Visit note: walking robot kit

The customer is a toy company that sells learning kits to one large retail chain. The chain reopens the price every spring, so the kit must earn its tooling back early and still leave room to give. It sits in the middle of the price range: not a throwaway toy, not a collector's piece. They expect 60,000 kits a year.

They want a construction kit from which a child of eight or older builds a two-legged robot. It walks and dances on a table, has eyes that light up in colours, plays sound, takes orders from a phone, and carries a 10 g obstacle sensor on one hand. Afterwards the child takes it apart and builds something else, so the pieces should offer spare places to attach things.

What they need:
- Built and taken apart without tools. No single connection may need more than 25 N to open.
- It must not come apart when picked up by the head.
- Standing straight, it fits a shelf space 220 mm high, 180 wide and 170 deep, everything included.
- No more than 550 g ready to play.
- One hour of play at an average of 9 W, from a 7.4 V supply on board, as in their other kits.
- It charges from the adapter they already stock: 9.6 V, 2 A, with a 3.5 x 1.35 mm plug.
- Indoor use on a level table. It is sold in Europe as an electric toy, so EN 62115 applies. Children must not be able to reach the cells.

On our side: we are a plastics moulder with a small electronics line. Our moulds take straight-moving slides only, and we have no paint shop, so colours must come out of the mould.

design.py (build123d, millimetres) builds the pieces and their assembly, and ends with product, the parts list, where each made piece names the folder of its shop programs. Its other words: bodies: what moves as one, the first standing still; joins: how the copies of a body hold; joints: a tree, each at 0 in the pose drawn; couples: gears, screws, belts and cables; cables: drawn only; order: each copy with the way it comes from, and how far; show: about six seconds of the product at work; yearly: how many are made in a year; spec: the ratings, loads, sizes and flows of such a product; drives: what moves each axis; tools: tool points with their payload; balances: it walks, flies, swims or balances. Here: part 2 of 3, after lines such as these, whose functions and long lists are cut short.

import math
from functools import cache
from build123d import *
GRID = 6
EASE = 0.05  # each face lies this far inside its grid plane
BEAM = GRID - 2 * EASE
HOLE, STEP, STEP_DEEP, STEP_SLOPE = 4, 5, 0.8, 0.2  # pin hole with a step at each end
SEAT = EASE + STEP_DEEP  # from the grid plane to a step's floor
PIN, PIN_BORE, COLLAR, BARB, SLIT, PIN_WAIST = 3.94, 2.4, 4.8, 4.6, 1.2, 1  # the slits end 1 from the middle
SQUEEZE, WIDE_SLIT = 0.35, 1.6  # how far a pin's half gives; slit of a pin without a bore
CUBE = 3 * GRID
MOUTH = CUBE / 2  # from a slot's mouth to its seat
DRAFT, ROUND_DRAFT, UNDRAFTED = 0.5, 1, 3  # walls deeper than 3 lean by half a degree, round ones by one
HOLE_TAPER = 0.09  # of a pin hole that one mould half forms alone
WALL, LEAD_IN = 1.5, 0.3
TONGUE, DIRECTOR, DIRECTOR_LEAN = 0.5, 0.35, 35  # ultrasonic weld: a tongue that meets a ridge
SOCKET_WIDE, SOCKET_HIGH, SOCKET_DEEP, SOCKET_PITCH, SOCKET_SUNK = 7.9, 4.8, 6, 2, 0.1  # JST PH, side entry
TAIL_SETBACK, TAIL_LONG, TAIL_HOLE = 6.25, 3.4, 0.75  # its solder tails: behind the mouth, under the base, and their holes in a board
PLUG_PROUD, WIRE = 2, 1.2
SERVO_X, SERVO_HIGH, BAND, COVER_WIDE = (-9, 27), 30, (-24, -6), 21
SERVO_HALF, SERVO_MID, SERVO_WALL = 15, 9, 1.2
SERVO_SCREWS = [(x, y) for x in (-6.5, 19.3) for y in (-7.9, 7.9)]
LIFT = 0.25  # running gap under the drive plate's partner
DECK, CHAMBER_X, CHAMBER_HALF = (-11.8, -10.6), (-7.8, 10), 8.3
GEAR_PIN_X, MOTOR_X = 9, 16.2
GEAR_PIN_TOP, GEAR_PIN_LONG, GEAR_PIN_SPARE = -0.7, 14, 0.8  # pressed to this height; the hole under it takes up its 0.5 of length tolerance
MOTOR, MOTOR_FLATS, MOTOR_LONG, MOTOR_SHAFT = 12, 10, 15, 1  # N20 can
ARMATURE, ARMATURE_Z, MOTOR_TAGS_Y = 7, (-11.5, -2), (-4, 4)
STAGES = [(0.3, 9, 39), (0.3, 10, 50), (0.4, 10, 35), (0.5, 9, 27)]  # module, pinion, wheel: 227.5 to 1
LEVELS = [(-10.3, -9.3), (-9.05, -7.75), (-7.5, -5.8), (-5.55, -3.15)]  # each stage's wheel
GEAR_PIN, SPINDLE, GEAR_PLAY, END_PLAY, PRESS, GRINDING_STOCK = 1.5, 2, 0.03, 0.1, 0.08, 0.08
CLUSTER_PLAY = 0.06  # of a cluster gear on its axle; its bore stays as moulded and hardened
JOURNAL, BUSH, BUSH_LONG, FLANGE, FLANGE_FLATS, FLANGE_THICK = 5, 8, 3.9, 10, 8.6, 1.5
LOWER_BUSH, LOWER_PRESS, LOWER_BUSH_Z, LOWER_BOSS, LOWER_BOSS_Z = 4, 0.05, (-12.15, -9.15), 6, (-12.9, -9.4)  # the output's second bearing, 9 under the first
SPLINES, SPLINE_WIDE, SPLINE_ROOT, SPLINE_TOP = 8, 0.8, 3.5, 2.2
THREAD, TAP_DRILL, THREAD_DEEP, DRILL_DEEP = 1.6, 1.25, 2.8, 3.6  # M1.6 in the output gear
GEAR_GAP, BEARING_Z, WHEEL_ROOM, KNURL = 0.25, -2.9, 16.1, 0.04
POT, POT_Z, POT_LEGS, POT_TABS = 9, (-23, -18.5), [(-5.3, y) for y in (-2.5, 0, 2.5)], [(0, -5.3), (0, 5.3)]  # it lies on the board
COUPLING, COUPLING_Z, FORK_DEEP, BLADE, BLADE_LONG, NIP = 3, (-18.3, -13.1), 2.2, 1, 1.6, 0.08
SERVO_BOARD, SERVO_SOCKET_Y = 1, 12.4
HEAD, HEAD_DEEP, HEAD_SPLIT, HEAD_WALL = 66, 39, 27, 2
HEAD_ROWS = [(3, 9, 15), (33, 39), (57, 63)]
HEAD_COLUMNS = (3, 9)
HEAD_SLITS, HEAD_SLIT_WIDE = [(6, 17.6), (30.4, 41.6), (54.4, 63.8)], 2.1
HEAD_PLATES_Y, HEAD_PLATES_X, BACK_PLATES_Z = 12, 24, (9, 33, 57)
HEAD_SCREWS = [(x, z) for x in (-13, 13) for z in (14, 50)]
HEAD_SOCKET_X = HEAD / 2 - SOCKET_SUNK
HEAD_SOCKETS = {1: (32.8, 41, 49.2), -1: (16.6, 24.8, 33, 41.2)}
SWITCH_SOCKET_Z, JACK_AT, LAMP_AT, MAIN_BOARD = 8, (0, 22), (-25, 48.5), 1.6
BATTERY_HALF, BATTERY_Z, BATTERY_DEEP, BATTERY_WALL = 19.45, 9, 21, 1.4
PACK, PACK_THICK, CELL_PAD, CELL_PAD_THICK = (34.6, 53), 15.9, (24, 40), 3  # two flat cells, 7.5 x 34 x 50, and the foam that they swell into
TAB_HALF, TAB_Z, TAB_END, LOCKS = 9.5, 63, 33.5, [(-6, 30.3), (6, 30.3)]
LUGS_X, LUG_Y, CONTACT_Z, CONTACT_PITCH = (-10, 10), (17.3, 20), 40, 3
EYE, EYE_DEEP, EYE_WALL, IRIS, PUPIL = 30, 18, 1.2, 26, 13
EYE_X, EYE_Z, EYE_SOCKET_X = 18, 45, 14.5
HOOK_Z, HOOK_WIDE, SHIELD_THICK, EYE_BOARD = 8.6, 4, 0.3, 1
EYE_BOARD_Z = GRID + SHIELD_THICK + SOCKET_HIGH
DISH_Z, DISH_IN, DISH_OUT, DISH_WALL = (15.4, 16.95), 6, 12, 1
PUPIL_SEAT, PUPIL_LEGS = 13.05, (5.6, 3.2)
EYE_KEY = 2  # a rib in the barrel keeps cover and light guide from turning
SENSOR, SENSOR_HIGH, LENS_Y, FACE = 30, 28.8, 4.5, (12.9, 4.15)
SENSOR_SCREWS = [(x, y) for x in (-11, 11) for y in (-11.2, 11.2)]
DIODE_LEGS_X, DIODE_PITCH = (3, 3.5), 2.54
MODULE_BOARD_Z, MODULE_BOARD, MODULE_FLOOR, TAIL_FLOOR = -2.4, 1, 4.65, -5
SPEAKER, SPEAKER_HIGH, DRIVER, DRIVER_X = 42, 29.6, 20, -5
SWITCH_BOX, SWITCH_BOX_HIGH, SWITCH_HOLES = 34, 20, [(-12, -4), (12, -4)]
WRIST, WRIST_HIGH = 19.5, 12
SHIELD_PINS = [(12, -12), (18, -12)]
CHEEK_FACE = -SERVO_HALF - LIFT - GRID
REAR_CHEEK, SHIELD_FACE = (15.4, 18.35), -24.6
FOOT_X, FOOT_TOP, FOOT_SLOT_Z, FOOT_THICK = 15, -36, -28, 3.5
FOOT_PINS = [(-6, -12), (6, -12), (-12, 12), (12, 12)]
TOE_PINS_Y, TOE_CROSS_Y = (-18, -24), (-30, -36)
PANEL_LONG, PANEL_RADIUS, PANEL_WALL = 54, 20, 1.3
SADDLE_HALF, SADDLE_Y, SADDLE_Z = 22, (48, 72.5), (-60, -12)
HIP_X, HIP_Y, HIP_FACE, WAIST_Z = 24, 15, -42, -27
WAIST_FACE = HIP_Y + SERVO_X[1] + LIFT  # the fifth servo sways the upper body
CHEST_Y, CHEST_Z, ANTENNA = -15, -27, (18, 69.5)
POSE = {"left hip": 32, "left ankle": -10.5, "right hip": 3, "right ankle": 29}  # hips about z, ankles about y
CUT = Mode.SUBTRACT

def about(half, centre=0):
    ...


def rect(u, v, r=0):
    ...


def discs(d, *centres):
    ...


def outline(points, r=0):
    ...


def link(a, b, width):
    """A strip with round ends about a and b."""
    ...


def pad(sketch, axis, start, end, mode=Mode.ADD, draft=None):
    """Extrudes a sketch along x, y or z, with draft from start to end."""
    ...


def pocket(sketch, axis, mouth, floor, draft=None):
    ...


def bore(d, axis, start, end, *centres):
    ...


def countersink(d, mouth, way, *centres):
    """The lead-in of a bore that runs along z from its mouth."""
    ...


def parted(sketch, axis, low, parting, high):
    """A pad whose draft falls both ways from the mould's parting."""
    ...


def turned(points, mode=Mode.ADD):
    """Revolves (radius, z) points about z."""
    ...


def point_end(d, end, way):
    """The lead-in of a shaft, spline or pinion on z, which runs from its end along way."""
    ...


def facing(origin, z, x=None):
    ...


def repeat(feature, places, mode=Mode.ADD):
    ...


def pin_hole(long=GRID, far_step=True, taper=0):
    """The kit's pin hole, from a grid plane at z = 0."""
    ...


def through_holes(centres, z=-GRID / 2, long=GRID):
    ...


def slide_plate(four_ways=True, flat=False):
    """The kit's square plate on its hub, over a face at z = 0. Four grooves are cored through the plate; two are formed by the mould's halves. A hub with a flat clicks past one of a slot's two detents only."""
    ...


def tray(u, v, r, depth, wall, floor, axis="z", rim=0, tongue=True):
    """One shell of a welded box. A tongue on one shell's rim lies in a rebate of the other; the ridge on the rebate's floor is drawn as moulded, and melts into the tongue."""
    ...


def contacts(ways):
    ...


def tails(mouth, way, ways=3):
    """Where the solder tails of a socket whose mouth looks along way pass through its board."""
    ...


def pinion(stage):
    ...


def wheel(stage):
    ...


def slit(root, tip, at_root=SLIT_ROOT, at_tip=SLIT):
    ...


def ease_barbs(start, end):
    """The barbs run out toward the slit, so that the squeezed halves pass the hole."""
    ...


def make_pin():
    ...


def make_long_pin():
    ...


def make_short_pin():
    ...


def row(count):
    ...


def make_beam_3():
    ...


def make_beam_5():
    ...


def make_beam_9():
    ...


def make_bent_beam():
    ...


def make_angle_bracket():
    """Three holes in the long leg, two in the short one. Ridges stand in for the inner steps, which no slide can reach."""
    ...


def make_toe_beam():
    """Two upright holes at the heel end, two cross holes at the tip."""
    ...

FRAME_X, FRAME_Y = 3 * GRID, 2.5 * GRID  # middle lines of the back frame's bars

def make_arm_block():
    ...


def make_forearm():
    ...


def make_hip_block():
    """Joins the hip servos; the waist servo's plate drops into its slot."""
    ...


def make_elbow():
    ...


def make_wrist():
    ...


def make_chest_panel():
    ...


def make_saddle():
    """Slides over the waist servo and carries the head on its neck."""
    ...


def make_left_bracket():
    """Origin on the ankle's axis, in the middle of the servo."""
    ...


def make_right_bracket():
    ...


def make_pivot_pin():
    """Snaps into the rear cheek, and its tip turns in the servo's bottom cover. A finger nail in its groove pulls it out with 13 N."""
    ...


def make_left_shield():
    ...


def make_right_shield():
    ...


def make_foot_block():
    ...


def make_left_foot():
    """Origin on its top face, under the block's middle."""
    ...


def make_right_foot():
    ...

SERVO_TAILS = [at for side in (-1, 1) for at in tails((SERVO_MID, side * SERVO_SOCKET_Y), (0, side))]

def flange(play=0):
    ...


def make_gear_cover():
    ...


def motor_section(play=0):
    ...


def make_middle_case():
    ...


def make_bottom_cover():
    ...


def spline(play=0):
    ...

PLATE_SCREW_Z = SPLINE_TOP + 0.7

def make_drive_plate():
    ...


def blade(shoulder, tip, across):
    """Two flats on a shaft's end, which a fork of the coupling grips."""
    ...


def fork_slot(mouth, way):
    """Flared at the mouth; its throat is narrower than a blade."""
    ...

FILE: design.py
def make_shaft_coupling():
    """An Oldham coupling. Its two crossed forks spring onto the blades of output and potentiometer: they pass the angle without play, and slide rather than pass a side load."""
    low, top = COUPLING_Z
    with BuildPart() as coupling:
        pad(rect(about(COUPLING / 2), about(COUPLING / 2)), "z", low, top, draft=0)
        pocket(fork_slot(top, -1), "y", *about(COUPLING / 2))
        pocket(fork_slot(low, 1), "x", *about(COUPLING / 2))
    return coupling.part


JOURNAL_FROM = LEVELS[3][1] + EASE  # the grinding wheel stays clear of the teeth


def make_output_gear(finished=True):
    """Its ground journal and spindle run in two bushes; the spindle is also the second gear's axle."""
    (low, top), shoulder = LEVELS[3], COUPLING_Z[1] + END_PLAY
    journal, spindle = (d - GEAR_PLAY + (0 if finished else 2 * GRINDING_STOCK) for d in (JOURNAL, SPINDLE))
    with BuildPart() as gear:
        pad(wheel(3), "z", low, top)
        pocket(discs(BUSH + 2.6), "z", top, -BUSH_LONG - END_PLAY)
        pad(discs(JOURNAL - GEAR_PLAY + 2 * GRINDING_STOCK), "z", low, JOURNAL_FROM, draft=0)
        pad(discs(journal), "z", JOURNAL_FROM, END_PLAY, draft=0)
        pad(spline(), "z", END_PLAY, SPLINE_TOP)
        point_end(JOURNAL - 0.1, SPLINE_TOP, -1)
        pad(discs(spindle), "z", low, shoulder - BLADE_LONG, draft=0)
        point_end(spindle, shoulder - BLADE_LONG, 1)
        blade(shoulder, shoulder - BLADE_LONG, "x")
        if finished:
            bore(TAP_DRILL, "z", SPLINE_TOP, SPLINE_TOP - DRILL_DEEP)
            bore(THREAD, "z", SPLINE_TOP, SPLINE_TOP - THREAD_DEEP)
    return gear.part


def cluster(stage, hole, from_above=False):
    """A stage's wheel under the next stage's pinion; the bore has its lead-in where the axle enters."""
    low, top = LEVELS[stage][0], LEVELS[stage + 1][1] + GEAR_GAP - END_PLAY
    with BuildPart() as gear:
        pad(wheel(stage), "z", *LEVELS[stage])
        pad(pinion(stage + 1), "z", LEVELS[stage][1], top, draft=0)
        bore(hole, "z", low, top)
        countersink(hole, *((top, -1) if from_above else (low, 1)))
    return gear.part


def make_first_gear():
    return cluster(0, GEAR_PIN + CLUSTER_PLAY)


def make_second_gear():
    return cluster(1, SPINDLE - GEAR_PLAY + CLUSTER_PLAY, True)


def make_third_gear():
    return cluster(2, GEAR_PIN + CLUSTER_PLAY)


PINION_Z = (LEVELS[0][0] - 0.6, LEVELS[0][1] + 0.6)


def make_motor_pinion():
    """Pressed onto the knurled end of the motor's shaft."""
    with BuildPart() as gear:
        pad(pinion(0), "z", *PINION_Z)
        point_end(2 * pinion(0).bounding_box().max.X, PINION_Z[1], -1)
        bore(MOTOR_SHAFT - KNURL, "z", *PINION_Z)
    return gear.part


BUSH_OUTSIDE, PUNCH_LAND = BUSH + PRESS, 0.15  # each chamfer ends in a land, so that the punch has no feather edge
BUSH_BORE_END = JOURNAL_FROM + END_PLAY + EASE  # under it the bore flares, as the journal's lead-in


def make_output_bush():
    """The flange takes the weight from the drive plate's hub, and its flats keep the bush from turning."""
    inner, outer, land = JOURNAL / 2, BUSH_OUTSIDE / 2, LEAD_IN - BUSH_LONG
    with BuildPart() as bush:
        turned([(inner, 0), (inner, BUSH_BORE_END), (inner + PUNCH_LAND, BUSH_BORE_END), (inner + PUNCH_LAND + LEAD_IN, -BUSH_LONG), (outer - PUNCH_LAND - LEAD_IN, -BUSH_LONG), (outer - PUNCH_LAND, land), (outer, land), (outer, 0)])
        pad(flange(), "z", 0, -FLANGE_THICK)
        bore(JOURNAL, "z", 0, -FLANGE_THICK)
    return bush.part


def make_lower_bush():
    with BuildPart() as bush:
        pad(discs(LOWER_BUSH), "z", *LOWER_BUSH_Z)
        bore(SPINDLE, "z", *LOWER_BUSH_Z)
        chamfer(bush.edges().filter_by(GeomType.CIRCLE), 0.2)
    return bush.part


SERVO_BOARD_OUTLINE = [(-7.6, -5.2), (-4, -5.2), (-4, -9.1), (13.2, -9.1), (13.2, -5.9), (10.9, -3), (10.9, 3), (13.2, 5.9), (13.2, 9.1), (-4, 9.1), (-4, 5.2), (-7.6, 5.2)]


def make_servo_board():
    with BuildPart() as board:
        pad(outline(SERVO_BOARD_OUTLINE, 0.6), "z", 0, SERVO_BOARD)
        bore(TAIL_HOLE, "z", 0, SERVO_BOARD, *SERVO_TAILS)
    return board.part


def make_motor():
    with BuildPart() as motor:
        pad(motor_section(), "z", 0, -MOTOR_LONG, draft=0)
        pad(discs(4), "z", 0, 0.6)
        bore(MOTOR_SHAFT + 0.04, "z", 1, 1 - MOTOR_LONG)
        bore(ARMATURE + 0.4, "z", ARMATURE_Z[0] - 0.2, ARMATURE_Z[1] + 0.2)
        for y in MOTOR_TAGS_Y:
            pad(rect(about(0.75), about(0.15, y)), "z", -MOTOR_LONG, -MOTOR_LONG - 1.8)
    return motor.part


def make_motor_rotor():
    with BuildPart() as shaft:
        pad(discs(MOTOR_SHAFT), "z", 1.05 - MOTOR_LONG, PINION_Z[1] - DECK[0], draft=0)
        pad(discs(ARMATURE), "z", *ARMATURE_Z, draft=0)
    return shaft.part


def make_potentiometer():
    low, top = POT_Z
    with BuildPart() as pot:
        pad(rect(about(POT / 2), about(POT / 2), 0.5), "z", low, top, draft=0)
        bore(SPINDLE + 0.04, "z", top, low + 1)
        for x, y in POT_LEGS:
            pad(rect(about(0.9, x), about(0.5, y)), "z", low, low + 0.3)
        for x, y in POT_TABS:
            pad(rect(about(0.9, x), about(0.9, y)), "z", low, low + 0.3)
    return pot.part


def make_potentiometer_shaft():
    shoulder = COUPLING_Z[0] - END_PLAY
    with BuildPart() as shaft:
        pad(discs(SPINDLE), "z", POT_Z[0] + 1.05, shoulder + BLADE_LONG, draft=0)
        point_end(SPINDLE, shoulder + BLADE_LONG, -1)
        blade(shoulder, shoulder + BLADE_LONG, "y")
    return shaft.part


def make_gear_pin():
    with BuildPart() as pin:
        pad(discs(GEAR_PIN), "z", 0, GEAR_PIN_LONG, draft=0)
        chamfer(pin.edges().filter_by(GeomType.CIRCLE), GEAR_PIN / 10)
    return pin.part


def make_screw(d, long, pointed=True):
    """A pan-head screw with its cross recess; one for plastics has a point."""
    head, high, tip, taper = (0.95 * d, 0.83 * d, 0.1 * d, 0.8 * d) if pointed else (d, 0.81 * d, 0.38 * d, 0.12 * d)
    with BuildPart() as screw:
        turned([(0, -long), (tip, -long), (d / 2, taper - long), (d / 2, 0), (head, 0), (head, 0.48 * d), (0.65 * d, high), (0, high)])
        for turn in (0, 90):
            pocket(Rot(0, 0, turn) * rect(about(0.5 * d), about(0.12 * d)), "z", high, 0.3 * d)
    return screw.part


# ---- Sockets and plugs: mouth at y = 0 looking to +y, standing on z = 0
def plug_section(ways, tight=0):
    return rect(about(ways * SOCKET_PITCH / 2 + 0.35 + tight / 2), (0.6, SOCKET_HIGH - 0.6))


def make_socket(ways=3):
    with BuildPart() as socket:
        pad(rect(about((SOCKET_WIDE + (ways - 3) * SOCKET_PITCH) / 2), (0, SOCKET_HIGH)), "y", 0, -SOCKET_DEEP, draft=0)
        pocket(plug_section(ways), "y", 0, 1 - SOCKET_DEEP, 0)
        pocket(rect(about(1), (SOCKET_HIGH - 1, SOCKET_HIGH)), "y", 0, -3)  # key
        for x in contacts(ways):
            pad(rect(about(0.25, x), about(0.25, SOCKET_HIGH / 2)), "y", 1 - SOCKET_DEEP, -1.2, draft=0)
            pad(rect(about(0.25, x), about(0.25, -TAIL_SETBACK)), "z", SOCKET_HIGH / 2 + 0.25, -TAIL_LONG, draft=0)
    return socket.part


def make_plug(ways=3):
    with BuildPart() as plug:
        pad(plug_section(ways, 0.04), "y", 1 - SOCKET_DEEP, PLUG_PROUD, draft=0)
        pad(rect(about(ways * SOCKET_PITCH / 2 + 0.9), (0.3, SOCKET_HIGH - 0.3)), "y", PLUG_PROUD - 0.8, PLUG_PROUD)
        pad(rect(about(0.9), (SOCKET_HIGH - 1, SOCKET_HIGH - 0.3)), "y", -2.8, PLUG_PROUD, draft=0)
        for x in contacts(ways):
            pocket(rect(about(0.25, x), about(0.25, SOCKET_HIGH / 2)), "y", 1 - SOCKET_DEEP, -1, 0)
    return plug.part


# ---- Head
HEAD_SIDE = HEAD / 2 - GRID + SEAT  # inner face of the pin bosses
HEAD_PLATES = [facing((x, HEAD_PLATES_Y, 0), (0, 0, -1), (0, 1, 0)) for x in (-HEAD_PLATES_X, 0, HEAD_PLATES_X)]
HEAD_DIMPLE, HEAD_DIMPLES = 3.2, [(GRID, z + GRID / 2) for rows in HEAD_ROWS for z in rows[:-1]]
BAY_HALF, BAY_Z, BAY_FLOOR = BATTERY_HALF + 0.3, BATTERY_Z - 0.3, BATTERY_DEEP + 0.1


def head_outline(inset=EASE):
    return rect(about(HEAD / 2 - inset), (inset, HEAD - inset), 1.5 if inset < 1 else 0.8)


def diamond(y, z):
    """The coring between four pin holes."""
    half = HEAD_DIMPLE / 2
    return outline([(y - half, z), (y, z - half), (y + half, z), (y, z + half)], 0.3)


BEVEL_LONG, BEVEL_WIDE, BEVEL_TAPER, BEVEL_Z = 24, 2.8, 2.2, 37


def finger_bevels():
    """Where a finger nail gets between battery and bay."""
    tip, side, half = BEVEL_LONG / 2, BEVEL_LONG / 2 - BEVEL_TAPER, BEVEL_WIDE / 2
    bevel = outline([(-tip, 0), (-side, -half), (side, -half), (tip, 0), (side, half), (-side, half)])
    for at, turn in (((0, BATTERY_Z), 0), ((0, HEAD), 0), ((-BATTERY_HALF, BEVEL_Z), 90), ((BATTERY_HALF, BEVEL_Z), 90)):
        pocket(Pos(at) * Rot(0, 0, turn) * bevel, "y", 0, 0.9, 50)


def make_head_front():
    bay, floor = BAY_HALF, BAY_FLOOR
    with BuildPart() as housing:
        parted(head_outline(), "y", EASE, HEAD_PLATES_Y, HEAD_SPLIT)
        pocket(head_outline(HEAD_WALL), "y", HEAD_SPLIT, HEAD_WALL)
        pad(rect(about(bay + 1.8), (BATTERY_Z - 2.1, HEAD - 0.6), 0.5), "y", HEAD_WALL, floor + WALL)
        pocket(rect(about(bay), (BAY_Z, HEAD + GRID), 2.5), "y", 0, floor)
        fillet([edge for edge in housing.edges() if abs(abs(edge.center().X) - bay) < 0.3 and edge.center().Z > HEAD - 0.5 and edge.length > 3], 1.5)  # the bay's mouth
        finger_bevels()
        pad(discs(4.6, LAMP_AT), "y", HEAD_WALL, HEAD_SPLIT - 2, draft=DRAFT)
        pocket(discs(2.6, LAMP_AT), "y", HEAD_SPLIT - 2, 0, DRAFT)  # the indicator lamp shines through
        bore(4, "y", 0, 0.6, LAMP_AT)
        pocket(rect(about(TAB_HALF + 0.2), (TAB_Z - 0.1, HEAD + 1)), "y", BATTERY_DEEP, HEAD_SPLIT)
        pocket(rect(about(5), about(3.5, CONTACT_Z), 0.8), "y", floor, floor + WALL)
        for x in LUGS_X:
            pocket(rect(about(2.7, x), (BATTERY_Z - 2.6, BATTERY_Z + 0.2)), "y", floor + WALL, LUG_Y[0] - 0.1)
        pad(discs(5.4, *HEAD_SCREWS), "y", floor + WALL, HEAD_SPLIT)
        pad(discs(3.8, *HEAD_SCREWS), "y", HEAD_SPLIT, HEAD_SPLIT + 2.5)
        bore(1.75, "y", HEAD_SPLIT + 2.5, floor + 1.1, *HEAD_SCREWS)
        for side in (-1, 1):
            for rows, slit_z in zip(HEAD_ROWS, HEAD_SLITS):
                pad(rect((side * HEAD_SIDE, side * (HEAD / 2 - 1)), (max(rows[0] - 3.3, 1), min(rows[-1] + 3.3, HEAD - 1))), "y", HEAD_WALL, 2 * GRID + 0.3)
                pocket(rect((side * (HEAD_SIDE - HEAD_SLIT_WIDE), side * HEAD_SIDE), slit_z), "y", 0, HEAD_WALL)
            for y, z in HEAD_DIMPLES:
                pocket(diamond(y, z), "x", side * HEAD / 2, side * (HEAD_SIDE + 1.2))
            repeat(pin_hole(GRID - SEAT, False), [facing((side * HEAD / 2, y, z), (-side, 0, 0)) for y in HEAD_COLUMNS for rows in HEAD_ROWS for z in rows], CUT)
        windows = [(side, (z[0] - SOCKET_WIDE / 2 - 0.15, z[-1] + SOCKET_WIDE / 2 + 0.15)) for side, z in HEAD_SOCKETS.items()] + [(-1, about(3.1, SWITCH_SOCKET_Z))]
        for side, z in windows:
            pocket(rect(about(2, side * (HEAD / 2 - 1)), z), "y", HEAD_SPLIT, HEAD_SPLIT - SOCKET_HIGH - 0.1)
        repeat(slide_plate(), HEAD_PLATES)
    return housing.part


LOCK_FLOOR, HEAD_SCREW_Y = TAB_Z - 1.6, HEAD_SPLIT + 4.2
BACK_PLATES = [facing((x, HEAD_DEEP - EASE - END_PLAY, z), (0, 1, 0), (1, 0, 0)) for x in about(HEAD_PLATES_X) for z in BACK_PLATES_Z]
STUD_BOSS, STUD_DEEP, SMALL_PILOT = 4, 4.5, 1.35


def make_head_rear():
    """Six splined studs on its back take the same plates as the servos' outputs."""
    floor, board = HEAD_DEEP - HEAD_WALL, HEAD_SPLIT + MAIN_BOARD
    with BuildPart() as stud:
        pad(spline(), "z", 0, SPLINE_TOP)
        point_end(JOURNAL - 0.1, SPLINE_TOP, -1)
        pad(discs(STUD_BOSS), "z", 0, -STUD_DEEP)
    with BuildPart() as pilot:
        pad(discs(SMALL_PILOT), "z", SPLINE_TOP, 0.8 - STUD_DEEP, draft=DRAFT)
    with BuildPart() as housing:
        pad(head_outline(), "y", HEAD_SPLIT, HEAD_DEEP - EASE)
        fillet(housing.faces().sort_by(Axis.Y)[-1].edges(), 1)
        pocket(head_outline(HEAD_WALL), "y", HEAD_SPLIT, floor)
        pad(rect(about(TAB_HALF + 1.8), (LOCK_FLOOR - 0.1, HEAD - 1)), "y", floor, HEAD_SPLIT)
        pocket(rect(about(TAB_HALF + 0.2), (TAB_Z - 0.1, HEAD + 1)), "y", HEAD_SPLIT, TAB_END + 0.2)
        bore(HOLE, "z", LOCK_FLOOR - 1, TAB_Z, *LOCKS)
        pad(discs(7.6, *HEAD_SCREWS), "y", floor, board)
        bore(3.9, "y", board, board + 1, *HEAD_SCREWS)
        bore(2.4, "y", board, HEAD_DEEP, *HEAD_SCREWS)
        pocket(discs(4.8, *HEAD_SCREWS), "y", HEAD_DEEP, HEAD_SCREW_Y)
        bore(6.4, "y", floor, HEAD_DEEP, JACK_AT)
        repeat(stud.part, BACK_PLATES)
        repeat(pilot.part, BACK_PLATES, CUT)
    return housing.part


BATTERY_SECTION = about(BATTERY_HALF), (BATTERY_Z + EASE, HEAD - EASE)


def make_battery_front():
    with BuildPart() as shell:
        tray(*BATTERY_SECTION, 2.4, EASE - BATTERY_DEEP / 2, BATTERY_WALL, BATTERY_WALL, "y", BATTERY_DEEP / 2, False)
        finger_bevels()
    return shell.part


def make_battery_back():
    with BuildPart() as shell:
        tray(*BATTERY_SECTION, 2.4, BATTERY_DEEP / 2, BATTERY_WALL, BATTERY_WALL, "y", BATTERY_DEEP / 2)
        pad(rect(about(TAB_HALF), (TAB_Z, HEAD - 0.15), 0.5), "y", BATTERY_DEEP, TAB_END)
        bore(HOLE, "z", TAB_Z, HEAD, *LOCKS)
        for x in LUGS_X:
            pad(rect(about(2.5, x), LUG_Y), "z", BATTERY_Z + 0.5, BATTERY_Z - 1.6)
        pocket(rect(about(4.7), about(3.2, CONTACT_Z), 0.5), "y", BATTERY_DEEP, BATTERY_DEEP - BATTERY_WALL)
    return shell.part


BATTERY_MID = (BATTERY_Z + HEAD) / 2


def make_cell_pack():
    back = BATTERY_DEEP - BATTERY_WALL
    with BuildPart() as pack:
        pad(rect(about(PACK[0] / 2), about(PACK[1] / 2, BATTERY_MID), 1.5), "y", back - PACK_THICK, back, draft=0)
        pad(rect(about(4.5), about(3, CONTACT_Z), 0.5), "y", BATTERY_DEEP - 2, BATTERY_DEEP - EASE)  # contact pads
    return pack.part


CELL_PAD_CORNER = 2


def make_cell_pad():
    """Self-adhesive foam, drawn free. Squeezed by a quarter, it holds the pack against the contacts, and gives the 1.5 by which the cells swell."""
    with BuildPart() as foam:
        pad(rect(about(CELL_PAD[0] / 2), about(CELL_PAD[1] / 2), CELL_PAD_CORNER), "z", 0, CELL_PAD_THICK)
    return foam.part


CONTACTS_X, CONTACT_HALF, CONTACT_THICK = (-CONTACT_PITCH, 0, CONTACT_PITCH), 0.6, 0.2


def make_contact_block():
    with BuildPart() as block:
        pad(rect(about(4.5), about(3.2, CONTACT_Z)), "y", HEAD_SPLIT, BAY_FLOOR + 0.5, draft=0)
        for x in CONTACTS_X:
            pocket(rect(about(CONTACT_HALF, x), about(2.6, CONTACT_Z)), "y", HEAD_SPLIT, BAY_FLOOR, 0)
    return block.part


def make_contact_spring():
    """Its foot is soldered to the board; its crest is drawn 0.5 into the battery's pad, on which it presses."""
    foot, crest = HEAD_SPLIT - CONTACT_THICK / 2, BATTERY_DEEP - EASE - 0.5 + CONTACT_THICK / 2
    knees = [(foot, -2), (foot, 2.2), (crest + 2, 2.2), (crest, -0.6), (crest, -1.2), (crest + 1.2, -2.2)]
    with BuildPart() as spring:
        for a, b in zip(knees, knees[1:]):
            pad(link(a, b, CONTACT_THICK), "x", *about(CONTACT_HALF))
    return spring.part


def make_charging_socket():
    with BuildPart() as jack:
        pad(discs(6.2, JACK_AT), "y", HEAD_SPLIT + MAIN_BOARD, HEAD_DEEP - 0.3, draft=0)
        bore(3.7, "y", HEAD_DEEP, HEAD_DEEP - 8, JACK_AT)  # for a 3.5 x 1.35 plug
        pad(discs(1.3, JACK_AT), "y", HEAD_DEEP - 8, HEAD_DEEP - 1.5, draft=0)
    return jack.part


def make_lock_pin():
    """Its barb is ramped both ways: pulled out by its head, it frees the battery."""
    grip = HEAD - 0.15 - LOCK_FLOOR + 0.1
    with BuildPart() as pin:
        turned([(0, 2.8), (1.8, 2.8), (1.8, 1.2), (3.2, 1.2), (3.2, 0), (PIN / 2, 0), (PIN / 2, -grip), (BARB / 2, -grip - 0.25), (BARB / 2, -grip - 0.45), (1.7, -grip - 1.3), (0, -grip - 1.3)])
        slit(-0.3, -GRID, WIDE_SLIT, WIDE_SLIT)
        ease_barbs(-GRID, -PIN_WAIST)
    return pin.part


MAIN_BOARD_EDGES = about(HEAD / 2 - HEAD_WALL - 0.3), (HEAD_WALL + 0.3, 59)


def make_main_board():
    with BuildPart() as board:
        pad(rect(*MAIN_BOARD_EDGES, 1), "z", 0, MAIN_BOARD)
        bore(4, "z", 0, MAIN_BOARD, *HEAD_SCREWS)
        bore(TAIL_HOLE, "z", 0, MAIN_BOARD, *[at for side, levels in HEAD_SOCKETS.items() for z in levels for at in tails((side * HEAD_SOCKET_X, z), (side, 0))])
        bore(TAIL_HOLE, "z", 0, MAIN_BOARD, *tails((-HEAD_SOCKET_X, SWITCH_SOCKET_Z), (-1, 0), 2))
    return board.part


# ---- Eye
EYE_ROOM = EYE - 2 * EYE_WALL
HOOK_TURNS = (45, 135, 225, 315)
WINDOW_Y, WINDOW_Z = (8.1, 11.6), (HOOK_Z - EASE, HOOK_Z + 1.2)
EYE_HOLES = [(k, 0) for k in row(5)] + [(0, k) for k in row(5) if k]


HOOK_BACK, HOOK_FACE, HOOK_BARB = (EYE_ROOM / 2 + r for r in (-1.9, -0.7, 0.3))


def hook_window():
    """Frees a hook from the wall, so that it bends from the floor."""
    with BuildSketch() as window:
        Circle(EYE_ROOM / 2 + 0.15)
        Circle(HOOK_FACE - 0.15, mode=CUT)
        add(rect((0, EYE), about(HOOK_WIDE / 2 + 0.2)), mode=Mode.INTERSECT)
    return window.sketch


def make_eye_base():
    with BuildPart() as hook:
        turned([(HOOK_BACK - 1.2, EYE_WALL), (HOOK_FACE, EYE_WALL), (HOOK_FACE, HOOK_Z), (HOOK_BARB, HOOK_Z), (HOOK_BARB, HOOK_Z + 0.3), (HOOK_BARB - 0.6, HOOK_Z + 1.3), (HOOK_BACK + 0.1, HOOK_Z + 1.3), (HOOK_BACK, 3.5)])
        pad(rect((0, EYE), about(HOOK_WIDE / 2)), "z", 0, EYE_DEEP, Mode.INTERSECT, 0.5)
    with BuildPart() as base:
        pad(discs(EYE), "z", GRID, EASE, draft=0)
        pocket(discs(EYE_ROOM), "z", GRID, EYE_WALL)
        pad(link((-2 * GRID, 0), (2 * GRID, 0), BEAM), "z", EYE_WALL, GRID - EASE)
        pad(link((0, -2 * GRID), (0, 2 * GRID), BEAM), "z", EYE_WALL, GRID - EASE)
        through_holes(EYE_HOLES, 0)
        repeat(hook.part, [Rot(0, 0, turn) for turn in HOOK_TURNS])
        for turn in HOOK_TURNS:
            pocket(Rot(0, 0, turn) * hook_window(), "z", 0, GRID, ROUND_DRAFT)
    return base.part


def make_eye_barrel():
    with BuildPart() as barrel:
        pad(discs(EYE), "z", GRID, EYE_DEEP)
        fillet(barrel.faces().sort_by(Axis.Z)[-1].edges(), 0.5)
        pocket(discs(EYE_ROOM), "z", GRID, EYE_DEEP - 1)
        bore(IRIS, "z", GRID, EYE_DEEP)
        pad(rect(about(EYE_KEY / 2), (IRIS / 2 + EASE, EYE / 2 - 0.6)), "z", EYE_DEEP - 1, EYE_BOARD_Z + EYE_BOARD + 0.2)
        for side in (-1, 1):
            pocket(rect([side * y for y in WINDOW_Y], WINDOW_Z), "x", -EYE, EYE, 0)
        pocket(rect(about(EYE), about(SOCKET_WIDE / 2 + 0.15)), "z", GRID, EYE_BOARD_Z + EASE)
    return barrel.part


def dish(drop):
    """Eight facets that fall toward the middle, drop under the cover's face."""
    rise = DISH_Z[1] - DISH_Z[0]
    with BuildSketch() as rim:
        RegularPolygon(DISH_OUT, 8, major_radius=False)
    pocket(rim.sketch, "z", DISH_Z[1] - drop, DISH_Z[0] - drop, math.degrees(math.atan2(DISH_OUT - DISH_IN, rise)))


EYE_INSERT, EYE_COVER = EYE_ROOM - 0.5, EYE_ROOM - 0.6


def key_notch():
    pocket(rect(about(EYE_KEY / 2 + 0.1), (IRIS / 2 - EASE, EYE)), "z", EYE_BOARD_Z, EYE_DEEP, 0)

def make_eye_cover():
    rise = DISH_Z[1] - DISH_Z[0]
    with BuildSketch() as rim:
        RegularPolygon(DISH_OUT, 8, major_radius=False)
    with BuildPart() as cover:
        pad(discs(EYE_COVER), "z", DISH_Z[1] - DISH_WALL - 0.1, DISH_Z[1])
        pad(rim.sketch, "z", DISH_Z[1] - DISH_WALL - 0.1, DISH_Z[0] - DISH_WALL - 0.1, draft=math.degrees(math.atan2(DISH_OUT - DISH_IN, rise)))
        dish(0)
        pad(rect(about(PUPIL_LEGS[0] / 2 + 1.1), about(PUPIL_LEGS[1] / 2 + 1.1), 0.8), "z", DISH_Z[0] - 0.5, PUPIL_SEAT)
        pocket(rect(about(PUPIL_LEGS[0] / 2), about(PUPIL_LEGS[1] / 2)), "z", DISH_Z[0], PUPIL_SEAT)
        key_notch()
    return cover.part


def make_pupil():
    out = PUPIL_LEGS[0] / 2 - EASE
    with BuildPart() as pupil:
        turned([(0, DISH_Z[0] + 0.2), (PUPIL / 2, DISH_Z[0] + 0.2), (PUPIL / 2, DISH_Z[0] + 1.3), (0, DISH_Z[0] + 1.3)])
        fillet(pupil.faces().sort_by(Axis.Z)[-1].edges(), 0.6)
        pad(discs(2 * DISH_IN - 0.4), "z", DISH_Z[0] + 0.2, DISH_Z[0])
        for side in (-1, 1):
            leg = [(out - 0.8, DISH_Z[0]), (out, DISH_Z[0]), (out, PUPIL_SEAT - EASE), (out + 0.35, PUPIL_SEAT - EASE), (out + 0.35, PUPIL_SEAT - 0.25), (out - 0.1, PUPIL_SEAT - 0.85), (out - 0.8, PUPIL_SEAT - 0.85)]
            pad(outline([(side * x, z) for x, z in leg]), "y", *about(PUPIL_LEGS[1] / 2 - 0.1), draft=0)
    return pupil.part


def make_light_guide():
    board, drop = EYE_BOARD_Z + EYE_BOARD, DISH_WALL + 0.15
    with BuildPart() as guide:
        parted(discs(EYE_INSERT), "z", board, board + 2, DISH_Z[1] - drop)
        dish(drop)
        pocket(discs(EYE_INSERT - 2.2), "z", board, board + 1.1)  # room for the lamps
        bore(10.4, "z", board, DISH_Z[1])
        for x in about(EYE_SOCKET_X - TAIL_SETBACK):  # for the sockets' tails
            pocket(rect(about(0.7, x), about(SOCKET_PITCH + 0.8), 0.4), "z", board + 1, DISH_Z[1], 0)
        key_notch()
    return guide.part


def make_eye_board():
    with BuildPart() as board:
        pad(discs(EYE_INSERT), "z", 0, EYE_BOARD)
        bore(TAIL_HOLE, "z", 0, EYE_BOARD, *[at for way in (-1, 1) for at in tails((way * EYE_SOCKET_X, 0), (way, 0))])
    return board.part


LIGHT_SHIELD = [(r * math.cos(math.radians(turn + k)), r * math.sin(math.radians(turn + k))) for turn in (0, 90, 180, 270) for k, r in ((-33, 11.6), (-30, 13.5), (-15, 13.5), (0, 13.5), (15, 13.5), (30, 13.5), (33, 11.6), (45, 11.6))]


def make_light_shield():
    with BuildPart() as shield:
        pad(outline(LIGHT_SHIELD), "z", 0, SHIELD_THICK)
    return shield.part


# ---- Infrared sensor: it looks toward -x
SENSOR_HOLES = [(x, y) for x in row(3) for y in about(2 * GRID)]
SENSOR_ROOM, SENSOR_SCREW_Z = (about(SENSOR / 2 - 1.1), about(8.9)), 3.8


def socket_notch(x, way):
    """Half of the window for a socket that stands on a module's board; the lower shell has a hollow for its tails."""
    reach = MODULE_BOARD_Z + MODULE_BOARD + (SOCKET_HIGH + 0.1 if way > 0 else -0.1)
    pocket(rect(about(2, x), about(SOCKET_WIDE / 2 + 0.1)), "z", -way * (TONGUE + 0.1), reach, 0)
    if way < 0:
        pocket(rect(about(1, x - SOCKET_SUNK - TAIL_SETBACK), about(SOCKET_PITCH + 1), 0.5), "z", -MODULE_FLOOR, TAIL_FLOOR)


def board_rests(way, *centres):
    """Posts that hold a module's board from below or above."""
    pad(discs(2, *centres), "z", way * MODULE_FLOOR, MODULE_BOARD_Z + (MODULE_BOARD + EASE) * (way > 0))


def sensor_shell(way):
    with BuildPart() as shell:
        pad(rect(about(SENSOR / 2), about(SENSOR_HIGH / 2), 2.5), "z", 0, way * (GRID - EASE))
        fillet(shell.faces().sort_by(Axis.Z)[-1 if way > 0 else 0].edges(), 0.8)
        for centre in SENSOR_HOLES:
            pad(discs(GRID + 0.15, centre), "z", 0, way * (GRID - EASE))
        pocket(rect(*SENSOR_ROOM, 0.3), "z", 0, way * MODULE_FLOOR)
        pocket(rect(about(FACE[0] + 0.1), about(FACE[1] + EASE), 1.8), "x", -SENSOR / 2, SENSOR_ROOM[0][0] + 0.1, 0)
        through_holes(SENSOR_HOLES, min(0, way * GRID))
        socket_notch(SENSOR / 2, way)
        board_rests(way, *[(x, y) for x in (-4.5, 11) for y in about(6.8)])
    return shell.part


def make_sensor_inner():
    with BuildPart() as shell:
        add(sensor_shell(-1))
        bore(SMALL_PILOT, "z", 0, -MODULE_FLOOR - 0.2, *SENSOR_SCREWS)
    return shell.part


def make_sensor_outer():
    with BuildPart() as shell:
        add(sensor_shell(1))
        bore(1.9, "z", 0, GRID, *SENSOR_SCREWS)
        pocket(discs(3.5, *SENSOR_SCREWS), "z", GRID, SENSOR_SCREW_Z)
        pad(rect((0.1 - SENSOR / 2, 4 - SENSOR / 2), about(2.6)), "z", 5, 3.9)
        pocket(rect((-SENSOR, 3 - SENSOR / 2), about(2.3)), "z", GRID, 4.9, 20)
        pocket(rect(about(2.7), about(6.5)), "z", GRID, GRID - 0.3)
        bore(1.8, "z", 0, GRID)  # the indicator lamp shines through
    return shell.part


LENS_SEAT = 4.3 - SENSOR / 2


def make_sensor_face():
    front, back = -SENSOR / 2, SENSOR_ROOM[0][0] + 0.1
    lenses = [(y, 0) for y in about(LENS_Y)]
    with BuildPart() as face:
        pad(rect(about(FACE[0]), about(FACE[1]), 1.8), "x", front, back)
        pad(rect(about(8.6), about(MODULE_FLOOR - EASE)), "x", back, back + 1)
        pad(link(*lenses, 8), "x", back + 1, LENS_SEAT)
        pocket(rect(about(2.7), (3.85, GRID)), "x", front, LENS_SEAT, 0)
        pocket(discs(7, *lenses), "x", front, front + 2.4, 30)
        bore(3.1, "x", front, LENS_SEAT, *lenses)
    return face.part


def make_infrared_diode():
    """3 mm lens toward -x, its flange on x = 0, legs bent down to the board."""
    (near, far), board = DIODE_LEGS_X, MODULE_BOARD_Z + MODULE_BOARD
    with BuildPart() as diode:
        pad(discs(3), "x", 0, -3.6, draft=0)
        fillet(diode.faces().sort_by(Axis.X)[0].edges(), 1.4)
        pad(discs(3.8), "x", 0, 0.8)
        for y in about(DIODE_PITCH / 2):
            pad(outline([(0.5, 0.25), (far, 0.25), (far, board), (near, board), (near, -0.25), (0.5, -0.25)]), "y", *about(0.25, y))
    return diode.part


SENSOR_BOARD_EDGES = (-9.4, SENSOR / 2 - 1.3), about(8.7)


def make_sensor_board():
    with BuildPart() as board:
        pad(rect(*SENSOR_BOARD_EDGES, 0.6), "z", 0, MODULE_BOARD)
        bore(TAIL_HOLE, "z", 0, MODULE_BOARD, *tails((SENSOR / 2 - SOCKET_SUNK, 0), (1, 0)))
    return board.part


# ---- Speaker and switch box
SPEAKER_RESTS = [(x, y) for x in about(17) for y in about(10.8)]
SPEAKER_EARS = [(x, CUBE) for x in about(GRID)]


def module_tray(long, high, way):
    tray(about(long / 2), about(high / 2), 2.5, way * (GRID - EASE), WALL, GRID - EASE - MODULE_FLOOR, tongue=way < 0)


def make_speaker_base():
    with BuildPart() as shell:
        module_tray(SPEAKER, SPEAKER_HIGH, -1)
        socket_notch(SPEAKER / 2, -1)
        board_rests(-1, *SPEAKER_RESTS)
    return shell.part


def make_speaker_grille():
    with BuildPart() as shell:
        module_tray(SPEAKER, SPEAKER_HIGH, 1)
        socket_notch(SPEAKER / 2, 1)
        board_rests(1, *[(x, y) for x, y in SPEAKER_RESTS if x > 0 or y < 0])  # none on the radio's antenna
        for x, y in SPEAKER_EARS:
            pad(link((x, y - 0.9), (x, y - 0.1), GRID + 0.2), "z", EASE, GRID - EASE)
        through_holes(SPEAKER_EARS, 0)
        pad(discs(DRIVER + 2.4, (DRIVER_X, 0)), "z", MODULE_FLOOR, MODULE_FLOOR - WALL)
        bore(DRIVER + 0.1, "z", 0, MODULE_FLOOR, (DRIVER_X, 0))
        for k in range(-2, 3):
            half = math.sqrt(7.5 ** 2 - (3 * k) ** 2)
            pocket(link((DRIVER_X + 3 * k, -half), (DRIVER_X + 3 * k, half), 1.4), "z", GRID, MODULE_FLOOR)
    return shell.part


def make_speaker_driver():
    with BuildPart() as driver:
        turned([(0, -0.8), (8.6, -0.3), (8.6, 0), (DRIVER / 2, 0), (DRIVER / 2, -2), (5, -2.4), (5, -3.2), (0, -3.2)])
    return driver.part


SPEAKER_BOARD_EDGES = about(SPEAKER / 2 - WALL - 0.15), about(SPEAKER_HIGH / 2 - WALL - 0.15)


def make_speaker_board():
    with BuildPart() as board:
        pad(rect(*SPEAKER_BOARD_EDGES, 1.2), "z", 0, MODULE_BOARD)
        bore(TAIL_HOLE, "z", 0, MODULE_BOARD, *tails((SPEAKER / 2 - SOCKET_SUNK, 0), (1, 0)))
    return board.part


SWITCH_BODY, SWITCH_TAGS, SWITCH_LEAD_Y = (6, 3, 5), (3, 0), 4


def make_switch_base():
    with BuildPart() as shell:
        module_tray(SWITCH_BOX, SWITCH_BOX_HIGH, -1)
        for x, y in SWITCH_HOLES:
            pad(rect((x - math.copysign(3, x), math.copysign(SWITCH_BOX / 2 - 1, x)), about(3, y), 0.5), "z", -MODULE_FLOOR, -SEAT)
        repeat(pin_hole(GRID, False, HOLE_TAPER), [(x, y, -GRID) for x, y in SWITCH_HOLES], CUT)
        for x in about(SWITCH_BODY[0] - 0.7):
            pad(rect(about(0.6, x), about(2)), "z", -MODULE_FLOOR, MODULE_FLOOR - SWITCH_BODY[2] - EASE)
        pocket(rect(about(2, SWITCH_BOX / 2), about(WIRE - 0.15, SWITCH_LEAD_Y)), "z", TONGUE + 0.1, -WIRE - 0.2)  # squeezes the two wires by an eighth, to relieve their solder
    return shell.part


def make_switch_lid():
    with BuildPart() as shell:
        module_tray(SWITCH_BOX, SWITCH_BOX_HIGH, 1)
        pad(rect(about(SWITCH_BODY[0] + 1.2), about(SWITCH_BODY[1] + 1.2), 1), "z", MODULE_FLOOR, MODULE_FLOOR - 2.5)
        pocket(rect(about(SWITCH_BODY[0] + EASE), about(SWITCH_BODY[1] + EASE)), "z", MODULE_FLOOR - 2.5, MODULE_FLOOR)
        pocket(rect(about(3.4), about(1.7), 0.4), "z", GRID, MODULE_FLOOR)
    return shell.part


def make_slide_switch():
    with BuildPart() as switch:
        pad(rect(about(SWITCH_BODY[0]), about(SWITCH_BODY[1])), "z", 0, -SWITCH_BODY[2], draft=0)
        pad(rect((0.2, 3.2), about(1.5), 0.3), "z", 0, 4, draft=0)
        for x in SWITCH_TAGS:
            pad(rect(about(0.2, x), about(0.8)), "z", -SWITCH_BODY[2], -SWITCH_BODY[2] - 2.5)
    return switch.part


SIDES = {"left": 1, "right": -1}
ANKLE_DROP = LIFT + SERVO_X[1]


def shin_in_torso(side):
    return Pos(SIDES[side] * HIP_X, HIP_Y, HIP_FACE - ANKLE_DROP) * Rot(0, 0, POSE[f"{side} hip"])


def foot_in_torso(side):
    return shin_in_torso(side) * Rot(0, POSE[f"{side} ankle"], 0)


TORSO = Pos(HIP_X, 0, FOOT_THICK - FOOT_TOP) * foot_in_torso("left").inverse()
SHIN = {side: TORSO * shin_in_torso(side) for side in SIDES}
FOOT = {side: TORSO * foot_in_torso(side) for side in SIDES}
SOLE = {side: FOOT[side] * Pos(s * FOOT_X, 0, FOOT_TOP) for side, s in SIDES.items()}
ARM = {"left": TORSO * facing((HIP_X + SERVO_HALF, HIP_Y, WAIST_Z), (1, 0, 0), (0, 0, 1)), "right": TORSO * facing((-HIP_X - SERVO_HALF, HIP_Y, WAIST_Z), (-1, 0, 0), (0, -1, 0))}
FOREARM = {side: ARM[side] * facing((0, MOUTH, CUBE + MOUTH), (0, 1, 0), (0, 0, 1)) for side in SIDES}
HAND_Z = CUBE + WRIST_HIGH
EYES = {side: TORSO * facing((s * EYE_X, -GRID, EYE_Z), (0, -1, 0), (1, 0, 0)) for side, s in SIDES.items()}
IN_SENSOR = TORSO * facing((HIP_X + SERVO_HALF + 2 * CUBE + GRID, HIP_Y - MOUTH - HAND_Z - 2.5 * GRID, WAIST_Z - 2 * GRID), (1, 0, 0), (0, 1, 0))
IN_SPEAKER = TORSO * facing((0, CHEST_Y + 1.5 * GRID, -GRID / 2 - CUBE), (0, 1, 0), (-1, 0, 0))
IN_FRAME = TORSO * facing((0, SADDLE_Y[1] + GRID / 2, SADDLE_Z[1] - CUBE), (0, 1, 0), (-1, 0, 0))
IN_SWITCH = IN_FRAME * Pos(0, -FRAME_Y - SWITCH_HOLES[0][1], 1.5 * GRID)
MAIN_BOARD_AT = TORSO * facing((0, HEAD_SPLIT + MAIN_BOARD, 0), (0, -1, 0), (1, 0, 0))
SERVO_BOARD_AT = Pos(0, 0, BAND[0] + SERVO_BOARD) * Rot(180, 0, 0)
BELT_Y, ROD_Z = CHEST_Y - GRID, SADDLE_Z[1] + GRID

# joint: (frame, body that holds the case, body on the drive plate, the plate's angle)
SERVOS = {
    "left ankle": (SHIN["left"] * facing((0, -SERVO_HALF, 0), (0, -1, 0), (0, 0, 1)), "left shin", "left foot", -POSE["left ankle"]),
    "left hip": (TORSO * facing((HIP_X, HIP_Y, HIP_FACE), (0, 0, -1), (0, 1, 0)), "pelvis", "left shin", -POSE["left hip"]),
    "right hip": (TORSO * facing((-HIP_X, HIP_Y, HIP_FACE), (0, 0, -1), (0, 1, 0)), "pelvis", "right shin", -POSE["right hip"]),
    "right ankle": (SHIN["right"] * facing((0, -SERVO_HALF, 0), (0, -1, 0), (0, 0, 1)), "right shin", "right foot", -POSE["right ankle"]),
    "waist": (TORSO * facing((0, WAIST_FACE, WAIST_Z), (0, -1, 0), (0, 0, -1)), "torso", "pelvis", 0),
}
CASES = [servo[0] for servo in SERVOS.values()]
GEAR_X = (MOTOR_X, GEAR_PIN_X, 0, GEAR_PIN_X, 0)  # motor pinion, three clusters, output gear


def gear_places(k):
    """The k-th gear of each servo, turned so that its teeth mesh with the output gear as it stands."""
    places = []
    for case, _, _, angle in SERVOS.values():
        for stage in range(len(STAGES) - 1, k - 1, -1):
            toward = 0 if GEAR_X[stage] > GEAR_X[stage + 1] else 180
            angle = toward + 180 + (180 - STAGES[stage][2] * (angle - toward)) / STAGES[stage][1]
        places.append(case * Pos(GEAR_X[k], 0, 0) * Rot(0, 0, angle % 360))
    return places


X, Y, Z = Vector(1, 0, 0), Vector(0, 1, 0), Vector(0, 0, 1)
PINS = {"Pin": [], "Long pin": [], "Short pin": [], "Toe pin": []}


def pinned(kind, frame, at, way, *copies, flipped=False):
    """A pin with its collar at a point. It is pushed into the first copy, and its long end points along way to the others."""
    place = frame * facing(at, way)
    PINS[kind].append((place * Rot(180, 0, 0) if flipped else place, place, copies))


for n, (side, s) in enumerate(SIDES.items(), 1):
    Side, out = side.title(), X * s
    for k, z in enumerate((HEAD_ROWS[2][0], HEAD_ROWS[1][0])):
        bracket = f"Angle bracket-{2 * n - 1 + k}"
        for y in HEAD_COLUMNS:
            pinned("Pin", TORSO, (s * HEAD / 2, y, z), out, "Head front-1", bracket)
        pinned("Pin", TORSO, (s * EYE_X, -GRID, z), -Y, bracket, f"Eye base-{n}")
    for y in HEAD_COLUMNS:
        pinned("Pin", TORSO, (s * HEAD / 2, y, HEAD_ROWS[0][2]), -X, *(("Bent beam-1", "Head front-1") if s > 0 else ("Head front-1", "Bent beam-2")))
    for z, panel in ((-3, 1), (-15, 1), (-39, 2)):
        pinned("Long pin", TORSO, (s * PANEL_LONG / 2, CHEST_Y, z), out, f"Chest panel-{panel}", f"Side beam-{n}", f"Bent beam-{n}")
    pinned("Pin", TORSO, (s * PANEL_LONG / 2, CHEST_Y, -51), out, "Chest panel-2", f"Side beam-{n}")
    for z in (CHEST_Z + GRID, CHEST_Z):
        pinned("Pin", TORSO, (s * (HEAD / 2 + GRID), CHEST_Y, z), out, f"Bent beam-{n}", f"{Side} fairing-1")
    pinned("Pin", TORSO, (s * CUBE, CHEST_Y + GRID / 2, -GRID / 2), Y, "Chest panel-1", "Chest beam-3")
    pinned("Pin", TORSO, (s * GRID, CHEST_Y + 1.5 * GRID, -GRID / 2), -Y, "Speaker grille-1", "Chest beam-3")
    pinned("Short pin", TORSO, (s * GRID, BELT_Y, CHEST_Z + MOUTH), -Z, "Chest panel-1", "Chest beam-1")
    for x in about(GRID, CUBE):
        pinned("Long pin", TORSO, (s * x, BELT_Y, CHEST_Z + GRID / 2), -Z, "Chest beam-1", f"Belt insert-{n}", "Chest beam-2")
    for x in (0, -GRID):
        pinned("Pin", FOREARM[side], (x, 0, HAND_Z), Z, f"Wrist-{n}", f"Angle bracket-{4 + n}")
    pinned("Pin", TORSO, (s * FRAME_X, SADDLE_Y[1], WAIST_Z), Y, "Saddle-1", "Back frame-1")
    pinned("Pin", IN_SWITCH, (*SWITCH_HOLES[n - 1], -GRID), Z, "Back frame-1", "Switch base-1")
    for x, y in FOOT_PINS:
        pinned("Short pin", SOLE[side], (x, y, 0), Z, f"{Side} foot-1", f"Foot block-{n}")
    for k, x in enumerate(about(GRID)):
        for y in TOE_PINS_Y:
            pinned("Short pin", SOLE[side], (x, y, 0), Z, f"{Side} foot-1", f"Toe beam-{2 * n - 1 + k}")
    for y in TOE_CROSS_Y:
        pinned("Toe pin", SOLE[side], (-GRID / 2, y, GRID / 2), X, f"Toe beam-{2 * n - 1}", f"Middle toe-{n}")
    for x, z in SHIELD_PINS:
        pinned("Short pin", FOOT[side], (s * x, CHEEK_FACE, z), -Y, f"{Side} bracket-1", f"{Side} shield-1", flipped=True)
    pinned("Long pin", IN_SENSOR, (s * GRID, 2 * GRID, -GRID), Z, "Angle bracket-5", "Sensor inner-1", "Sensor outer-1")
    pinned("Pin", TORSO, (ANTENNA[0], ANTENNA[1] - s * GRID, SADDLE_Z[1]), Z, "Saddle-1" if s > 0 else "Back frame-1", "Antenna beam-1")
pinned("Long pin", TORSO, (0, BELT_Y, CHEST_Z + GRID / 2), -Z, "Chest beam-1", "Buckle-1", "Chest beam-2")
pinned("Pin", TORSO, (GRID, BELT_Y, CHEST_Z - GRID / 2), -Z, "Buckle-1", "Chest beam-2")  # keeps the buckle from turning
pinned("Short pin", TORSO, (-GRID, BELT_Y, CHEST_Z - MOUTH), -Z, "Chest beam-2", "Chest panel-2", flipped=True)


def sideways(x, y, z, way, under=False):
    """A socket on a board, or under it, with its mouth at x, y."""
    return facing((x, y, z), -Z if under else Z, Vector(way).cross(-Z if under else Z))


# name: (place, board, body)
SOCKETS = {}
for n, (joint, (case, body, _, _)) in enumerate(SERVOS.items(), 1):
    for s in (-1, 1):
        SOCKETS[joint, s] = (case * SERVO_BOARD_AT * sideways(SERVO_MID, s * SERVO_SOCKET_Y, SERVO_BOARD, Y * s), f"Servo board-{n}", body)
for n, (side, s) in enumerate(SIDES.items(), 1):
    for k, z in enumerate(HEAD_SOCKETS[s]):
        SOCKETS[f"head {side}", k] = (MAIN_BOARD_AT * sideways(s * HEAD_SOCKET_X, z, MAIN_BOARD, X * s), "Main board-1", "torso")
    for way in (-1, 1):
        SOCKETS[f"{side} eye", way] = (EYES[side] * sideways(way * EYE_SOCKET_X, 0, EYE_BOARD_Z, X * way, True), f"Eye board-{n}", "torso")
SOCKETS["sensor", 0] = (IN_SENSOR * sideways(SENSOR / 2 - SOCKET_SUNK, 0, MODULE_BOARD_Z + MODULE_BOARD, X), "Sensor board-1", "pelvis")
SOCKETS["speaker", 0] = (IN_SPEAKER * sideways(SPEAKER / 2 - SOCKET_SUNK, 0, MODULE_BOARD_Z + MODULE_BOARD, X), "Speaker board-1", "torso")
SWITCH_SOCKET = MAIN_BOARD_AT * sideways(-HEAD_SOCKET_X, SWITCH_SOCKET_Z, MAIN_BOARD, -X)

# Each bus lead: its two sockets, and its way between them in the torso's coordinates.
HIP_SLACK = [(16, -11.5), (8.5, -10.5), (2.5, -16.5), (8.5, -22.5), (15.5, -22.5), (21.5, -28.5), (15.5, -34.5), (8.5, -34.5), (2.5, -40.5), (3, -48)]  # y, z of the loops that a hip draws on
LEADS = [
    (("head left", 2), ("left eye", 1), [("torso", (44, 15, 48.5)), ("torso", (45, 3, 47)), ("torso", (43.5, -9, 45.5))]),
    (("head right", 3), ("right eye", -1), [("torso", (-44, 15, 42)), ("torso", (-45, 3, 43)), ("torso", (-43.5, -9, 44.5))]),
    (("head left", 1), ("sensor", 0), [("torso", (50, 25, 37)), ("torso", (63, 31, 15)), ("pelvis", (76, 21, -6)), ("pelvis", (84, 3, -17)), ("pelvis", (83, -10, -33))]),
    (("head left", 0), ("left hip", -1), [("torso", (45, 27, 30)), ("torso", (49, 39, 19)), ("pelvis", (51, 39, 2)), ("pelvis", (48, 30, -10))]),
    (("head right", 2), ("right hip", 1), [("torso", (-44, 27, 31)), ("torso", (-47, 39, 20)), ("pelvis", (-50, 39, 2)), ("pelvis", (-48, 30, -10))]),
    (("head right", 1), ("waist", 1), [("torso", (-42, 28, 22)), ("torso", (-41, 39, 12)), ("torso", (-35, 54, -5)), ("torso", (-29, 66, -27))]),
    (("head right", 0), ("speaker", 0), [("torso", (-43, 17, 11)), ("torso", (-38, 6, -2)), ("torso", (-32, -3, -14))]),
    (("left hip", 1), ("left ankle", -1), [*[("pelvis", (3.5, y, z)) for y, z in HIP_SLACK], ("left shin", (0, 9, -56))]),
    (("right hip", -1), ("right ankle", 1), [*[("pelvis", (-3.5, y, z)) for y, z in HIP_SLACK], ("right shin", (-2, 15, -54)), ("right shin", (-2.5, 24, -58))]),
]
SWITCH_LEAD = [(-42, 28, 5), (-35, 54, -14), (-29, 78, -33)]
PLUGGED = [end for lead in LEADS for end in lead[:2]]

if __name__ == "__main__":
    pin, long_pin, short_pin, beam_3, beam_5, beam_9 = make_pin(), make_long_pin(), make_short_pin(), make_beam_3(), make_beam_5(), make_beam_9()
    bent_beam, angle_bracket, toe_beam, chest_panel = make_bent_beam(), make_angle_bracket(), make_toe_beam(), make_chest_panel()
    arm_block, elbow, forearm, wrist, foot_block, pivot_pin = make_arm_block(), make_elbow(), make_forearm(), make_wrist(), make_foot_block(), make_pivot_pin()
    gear_cover, middle_case, bottom_cover, drive_plate, bush, coupling = make_gear_cover(), make_middle_case(), make_bottom_cover(), make_drive_plate(), make_output_bush(), make_shaft_coupling()
    motor_pinion, first_gear, second_gear, third_gear, output_gear = make_motor_pinion(), make_first_gear(), make_second_gear(), make_third_gear(), make_output_gear()
    motor, rotor, potentiometer, potentiometer_shaft, servo_board = make_motor(), make_motor_rotor(), make_potentiometer(), make_potentiometer_shaft(), make_servo_board()
    eye_base, barrel, eye_cover, pupil, guide, eye_board, light_shield = make_eye_base(), make_eye_barrel(), make_eye_cover(), make_pupil(), make_light_guide(), make_eye_board(), make_light_shield()
    socket, plug, lock_pin, diode, gear_pin, contact_spring = make_socket(), make_plug(), make_lock_pin(), make_infrared_diode(), make_gear_pin(), make_contact_spring()
    case_screw, plate_screw, head_screw, sensor_screw = make_screw(1.4, 27), make_screw(THREAD, 3, False), make_screw(2.2, 8), make_screw(1.7, 8)
    lower_bush, back_screw = make_lower_bush(), make_screw(1.7, 6)
    assembly = Compound(children=[
        SOLE["left"] * make_left_foot(),  # Left foot-1
        SOLE["right"] * make_right_foot(),  # Right foot-1
        *[SOLE[side] * foot_block for side in SIDES],  # Foot block
        *[SOLE[side] * Pos(x, 0, GRID / 2) * toe_beam for side in SIDES for x in about(GRID)],  # Toe beam
        *[SOLE[side] * facing((0, TOE_CROSS_Y[0], GRID / 2), X, Y) * beam_5 for side in SIDES],  # Middle toe
        FOOT["left"] * make_left_bracket(),  # Left bracket-1
        FOOT["right"] * make_right_bracket(),  # Right bracket-1
        FOOT["left"] * make_left_shield(),  # Left shield-1
        FOOT["right"] * make_right_shield(),  # Right shield-1
        *[FOOT[side] * facing((0, REAR_CHEEK[1], 0), -Y) * pivot_pin for side in SIDES],  # Pivot pin
        *[case * middle_case for case in CASES],  # Middle case
        *[case * gear_cover for case in CASES],  # Gear cover
        *[case * bottom_cover for case in CASES],  # Bottom cover
        *[case * Pos(x, y, -SERVO_WALL) * case_screw for case in CASES for x, y in SERVO_SCREWS],  # Case screw
        *[case * bush for case in CASES],  # Output bush
        *[case * lower_bush for case in CASES],  # Lower bush
        *[case * Pos(MOTOR_X, 0, DECK[0]) * motor for case in CASES],  # Motor
        *[place * Pos(0, 0, DECK[0]) * rotor for place in gear_places(0)],  # Motor rotor
        *[place * motor_pinion for place in gear_places(0)],  # Motor pinion
        *[place * first_gear for place in gear_places(1)],  # First gear
        *[place * second_gear for place in gear_places(2)],  # Second gear
        *[place * third_gear for place in gear_places(3)],  # Third gear
        *[place * output_gear for place in gear_places(4)],  # Output gear
        *[place * coupling for place in gear_places(4)],  # Shaft coupling
        *[place * drive_plate for place in gear_places(4)],  # Drive plate
        *[place * Pos(0, 0, PLATE_SCREW_Z) * plate_screw for place in gear_places(4)],  # Plate screw
        *[case * Pos(GEAR_PIN_X, 0, GEAR_PIN_TOP - GEAR_PIN_LONG) * gear_pin for case in CASES],  # Gear pin
        *[case * potentiometer for case in CASES],  # Potentiometer
        *[place * potentiometer_shaft for place in gear_places(4)],  # Potentiometer shaft
        *[case * SERVO_BOARD_AT * servo_board for case in CASES],  # Servo board
        TORSO * facing((MOUTH, HIP_Y + CUBE, WAIST_Z), -X, Z) * make_hip_block(),  # Hip block-1
        *[ARM[side] * facing((0, 0, CUBE), -Z, Y) * arm_block for side in SIDES],  # Arm block
        *[ARM[side] * Pos(0, 0, CUBE) * elbow for side in SIDES],  # Elbow
        *[FOREARM[side] * forearm for side in SIDES],  # Forearm
        *[FOREARM[side] * Pos(0, 0, CUBE) * Rot(0, 0, 90 - 90 * s) * wrist for side, s in SIDES.items()],  # Wrist
        *[TORSO * facing((s * (HEAD + GRID) / 2, -GRID / 2, z), Z * -s, X * -s) * angle_bracket for s in SIDES.values() for z in (HEAD_ROWS[2][0], HEAD_ROWS[1][0])],  # Angle bracket
        *[FOREARM[side] * facing((GRID, 0, HAND_Z + GRID / 2), -Y, Z) * angle_bracket for side in SIDES],  # Angle bracket
        IN_SENSOR * make_sensor_inner(),  # Sensor inner-1
        IN_SENSOR * make_sensor_outer(),  # Sensor outer-1
        IN_SENSOR * make_sensor_face(),  # Sensor face-1
        IN_SENSOR * Pos(0, 0, MODULE_BOARD_Z) * make_sensor_board(),  # Sensor board-1
        IN_SENSOR * Pos(LENS_SEAT, LENS_Y, 0) * diode,  # Infrared emitter-1
        IN_SENSOR * Pos(LENS_SEAT, -LENS_Y, 0) * diode,  # Infrared receiver-1
        *[IN_SENSOR * Pos(x, y, SENSOR_SCREW_Z) * sensor_screw for x, y in SENSOR_SCREWS],  # Sensor screw
        TORSO * make_saddle(),  # Saddle-1
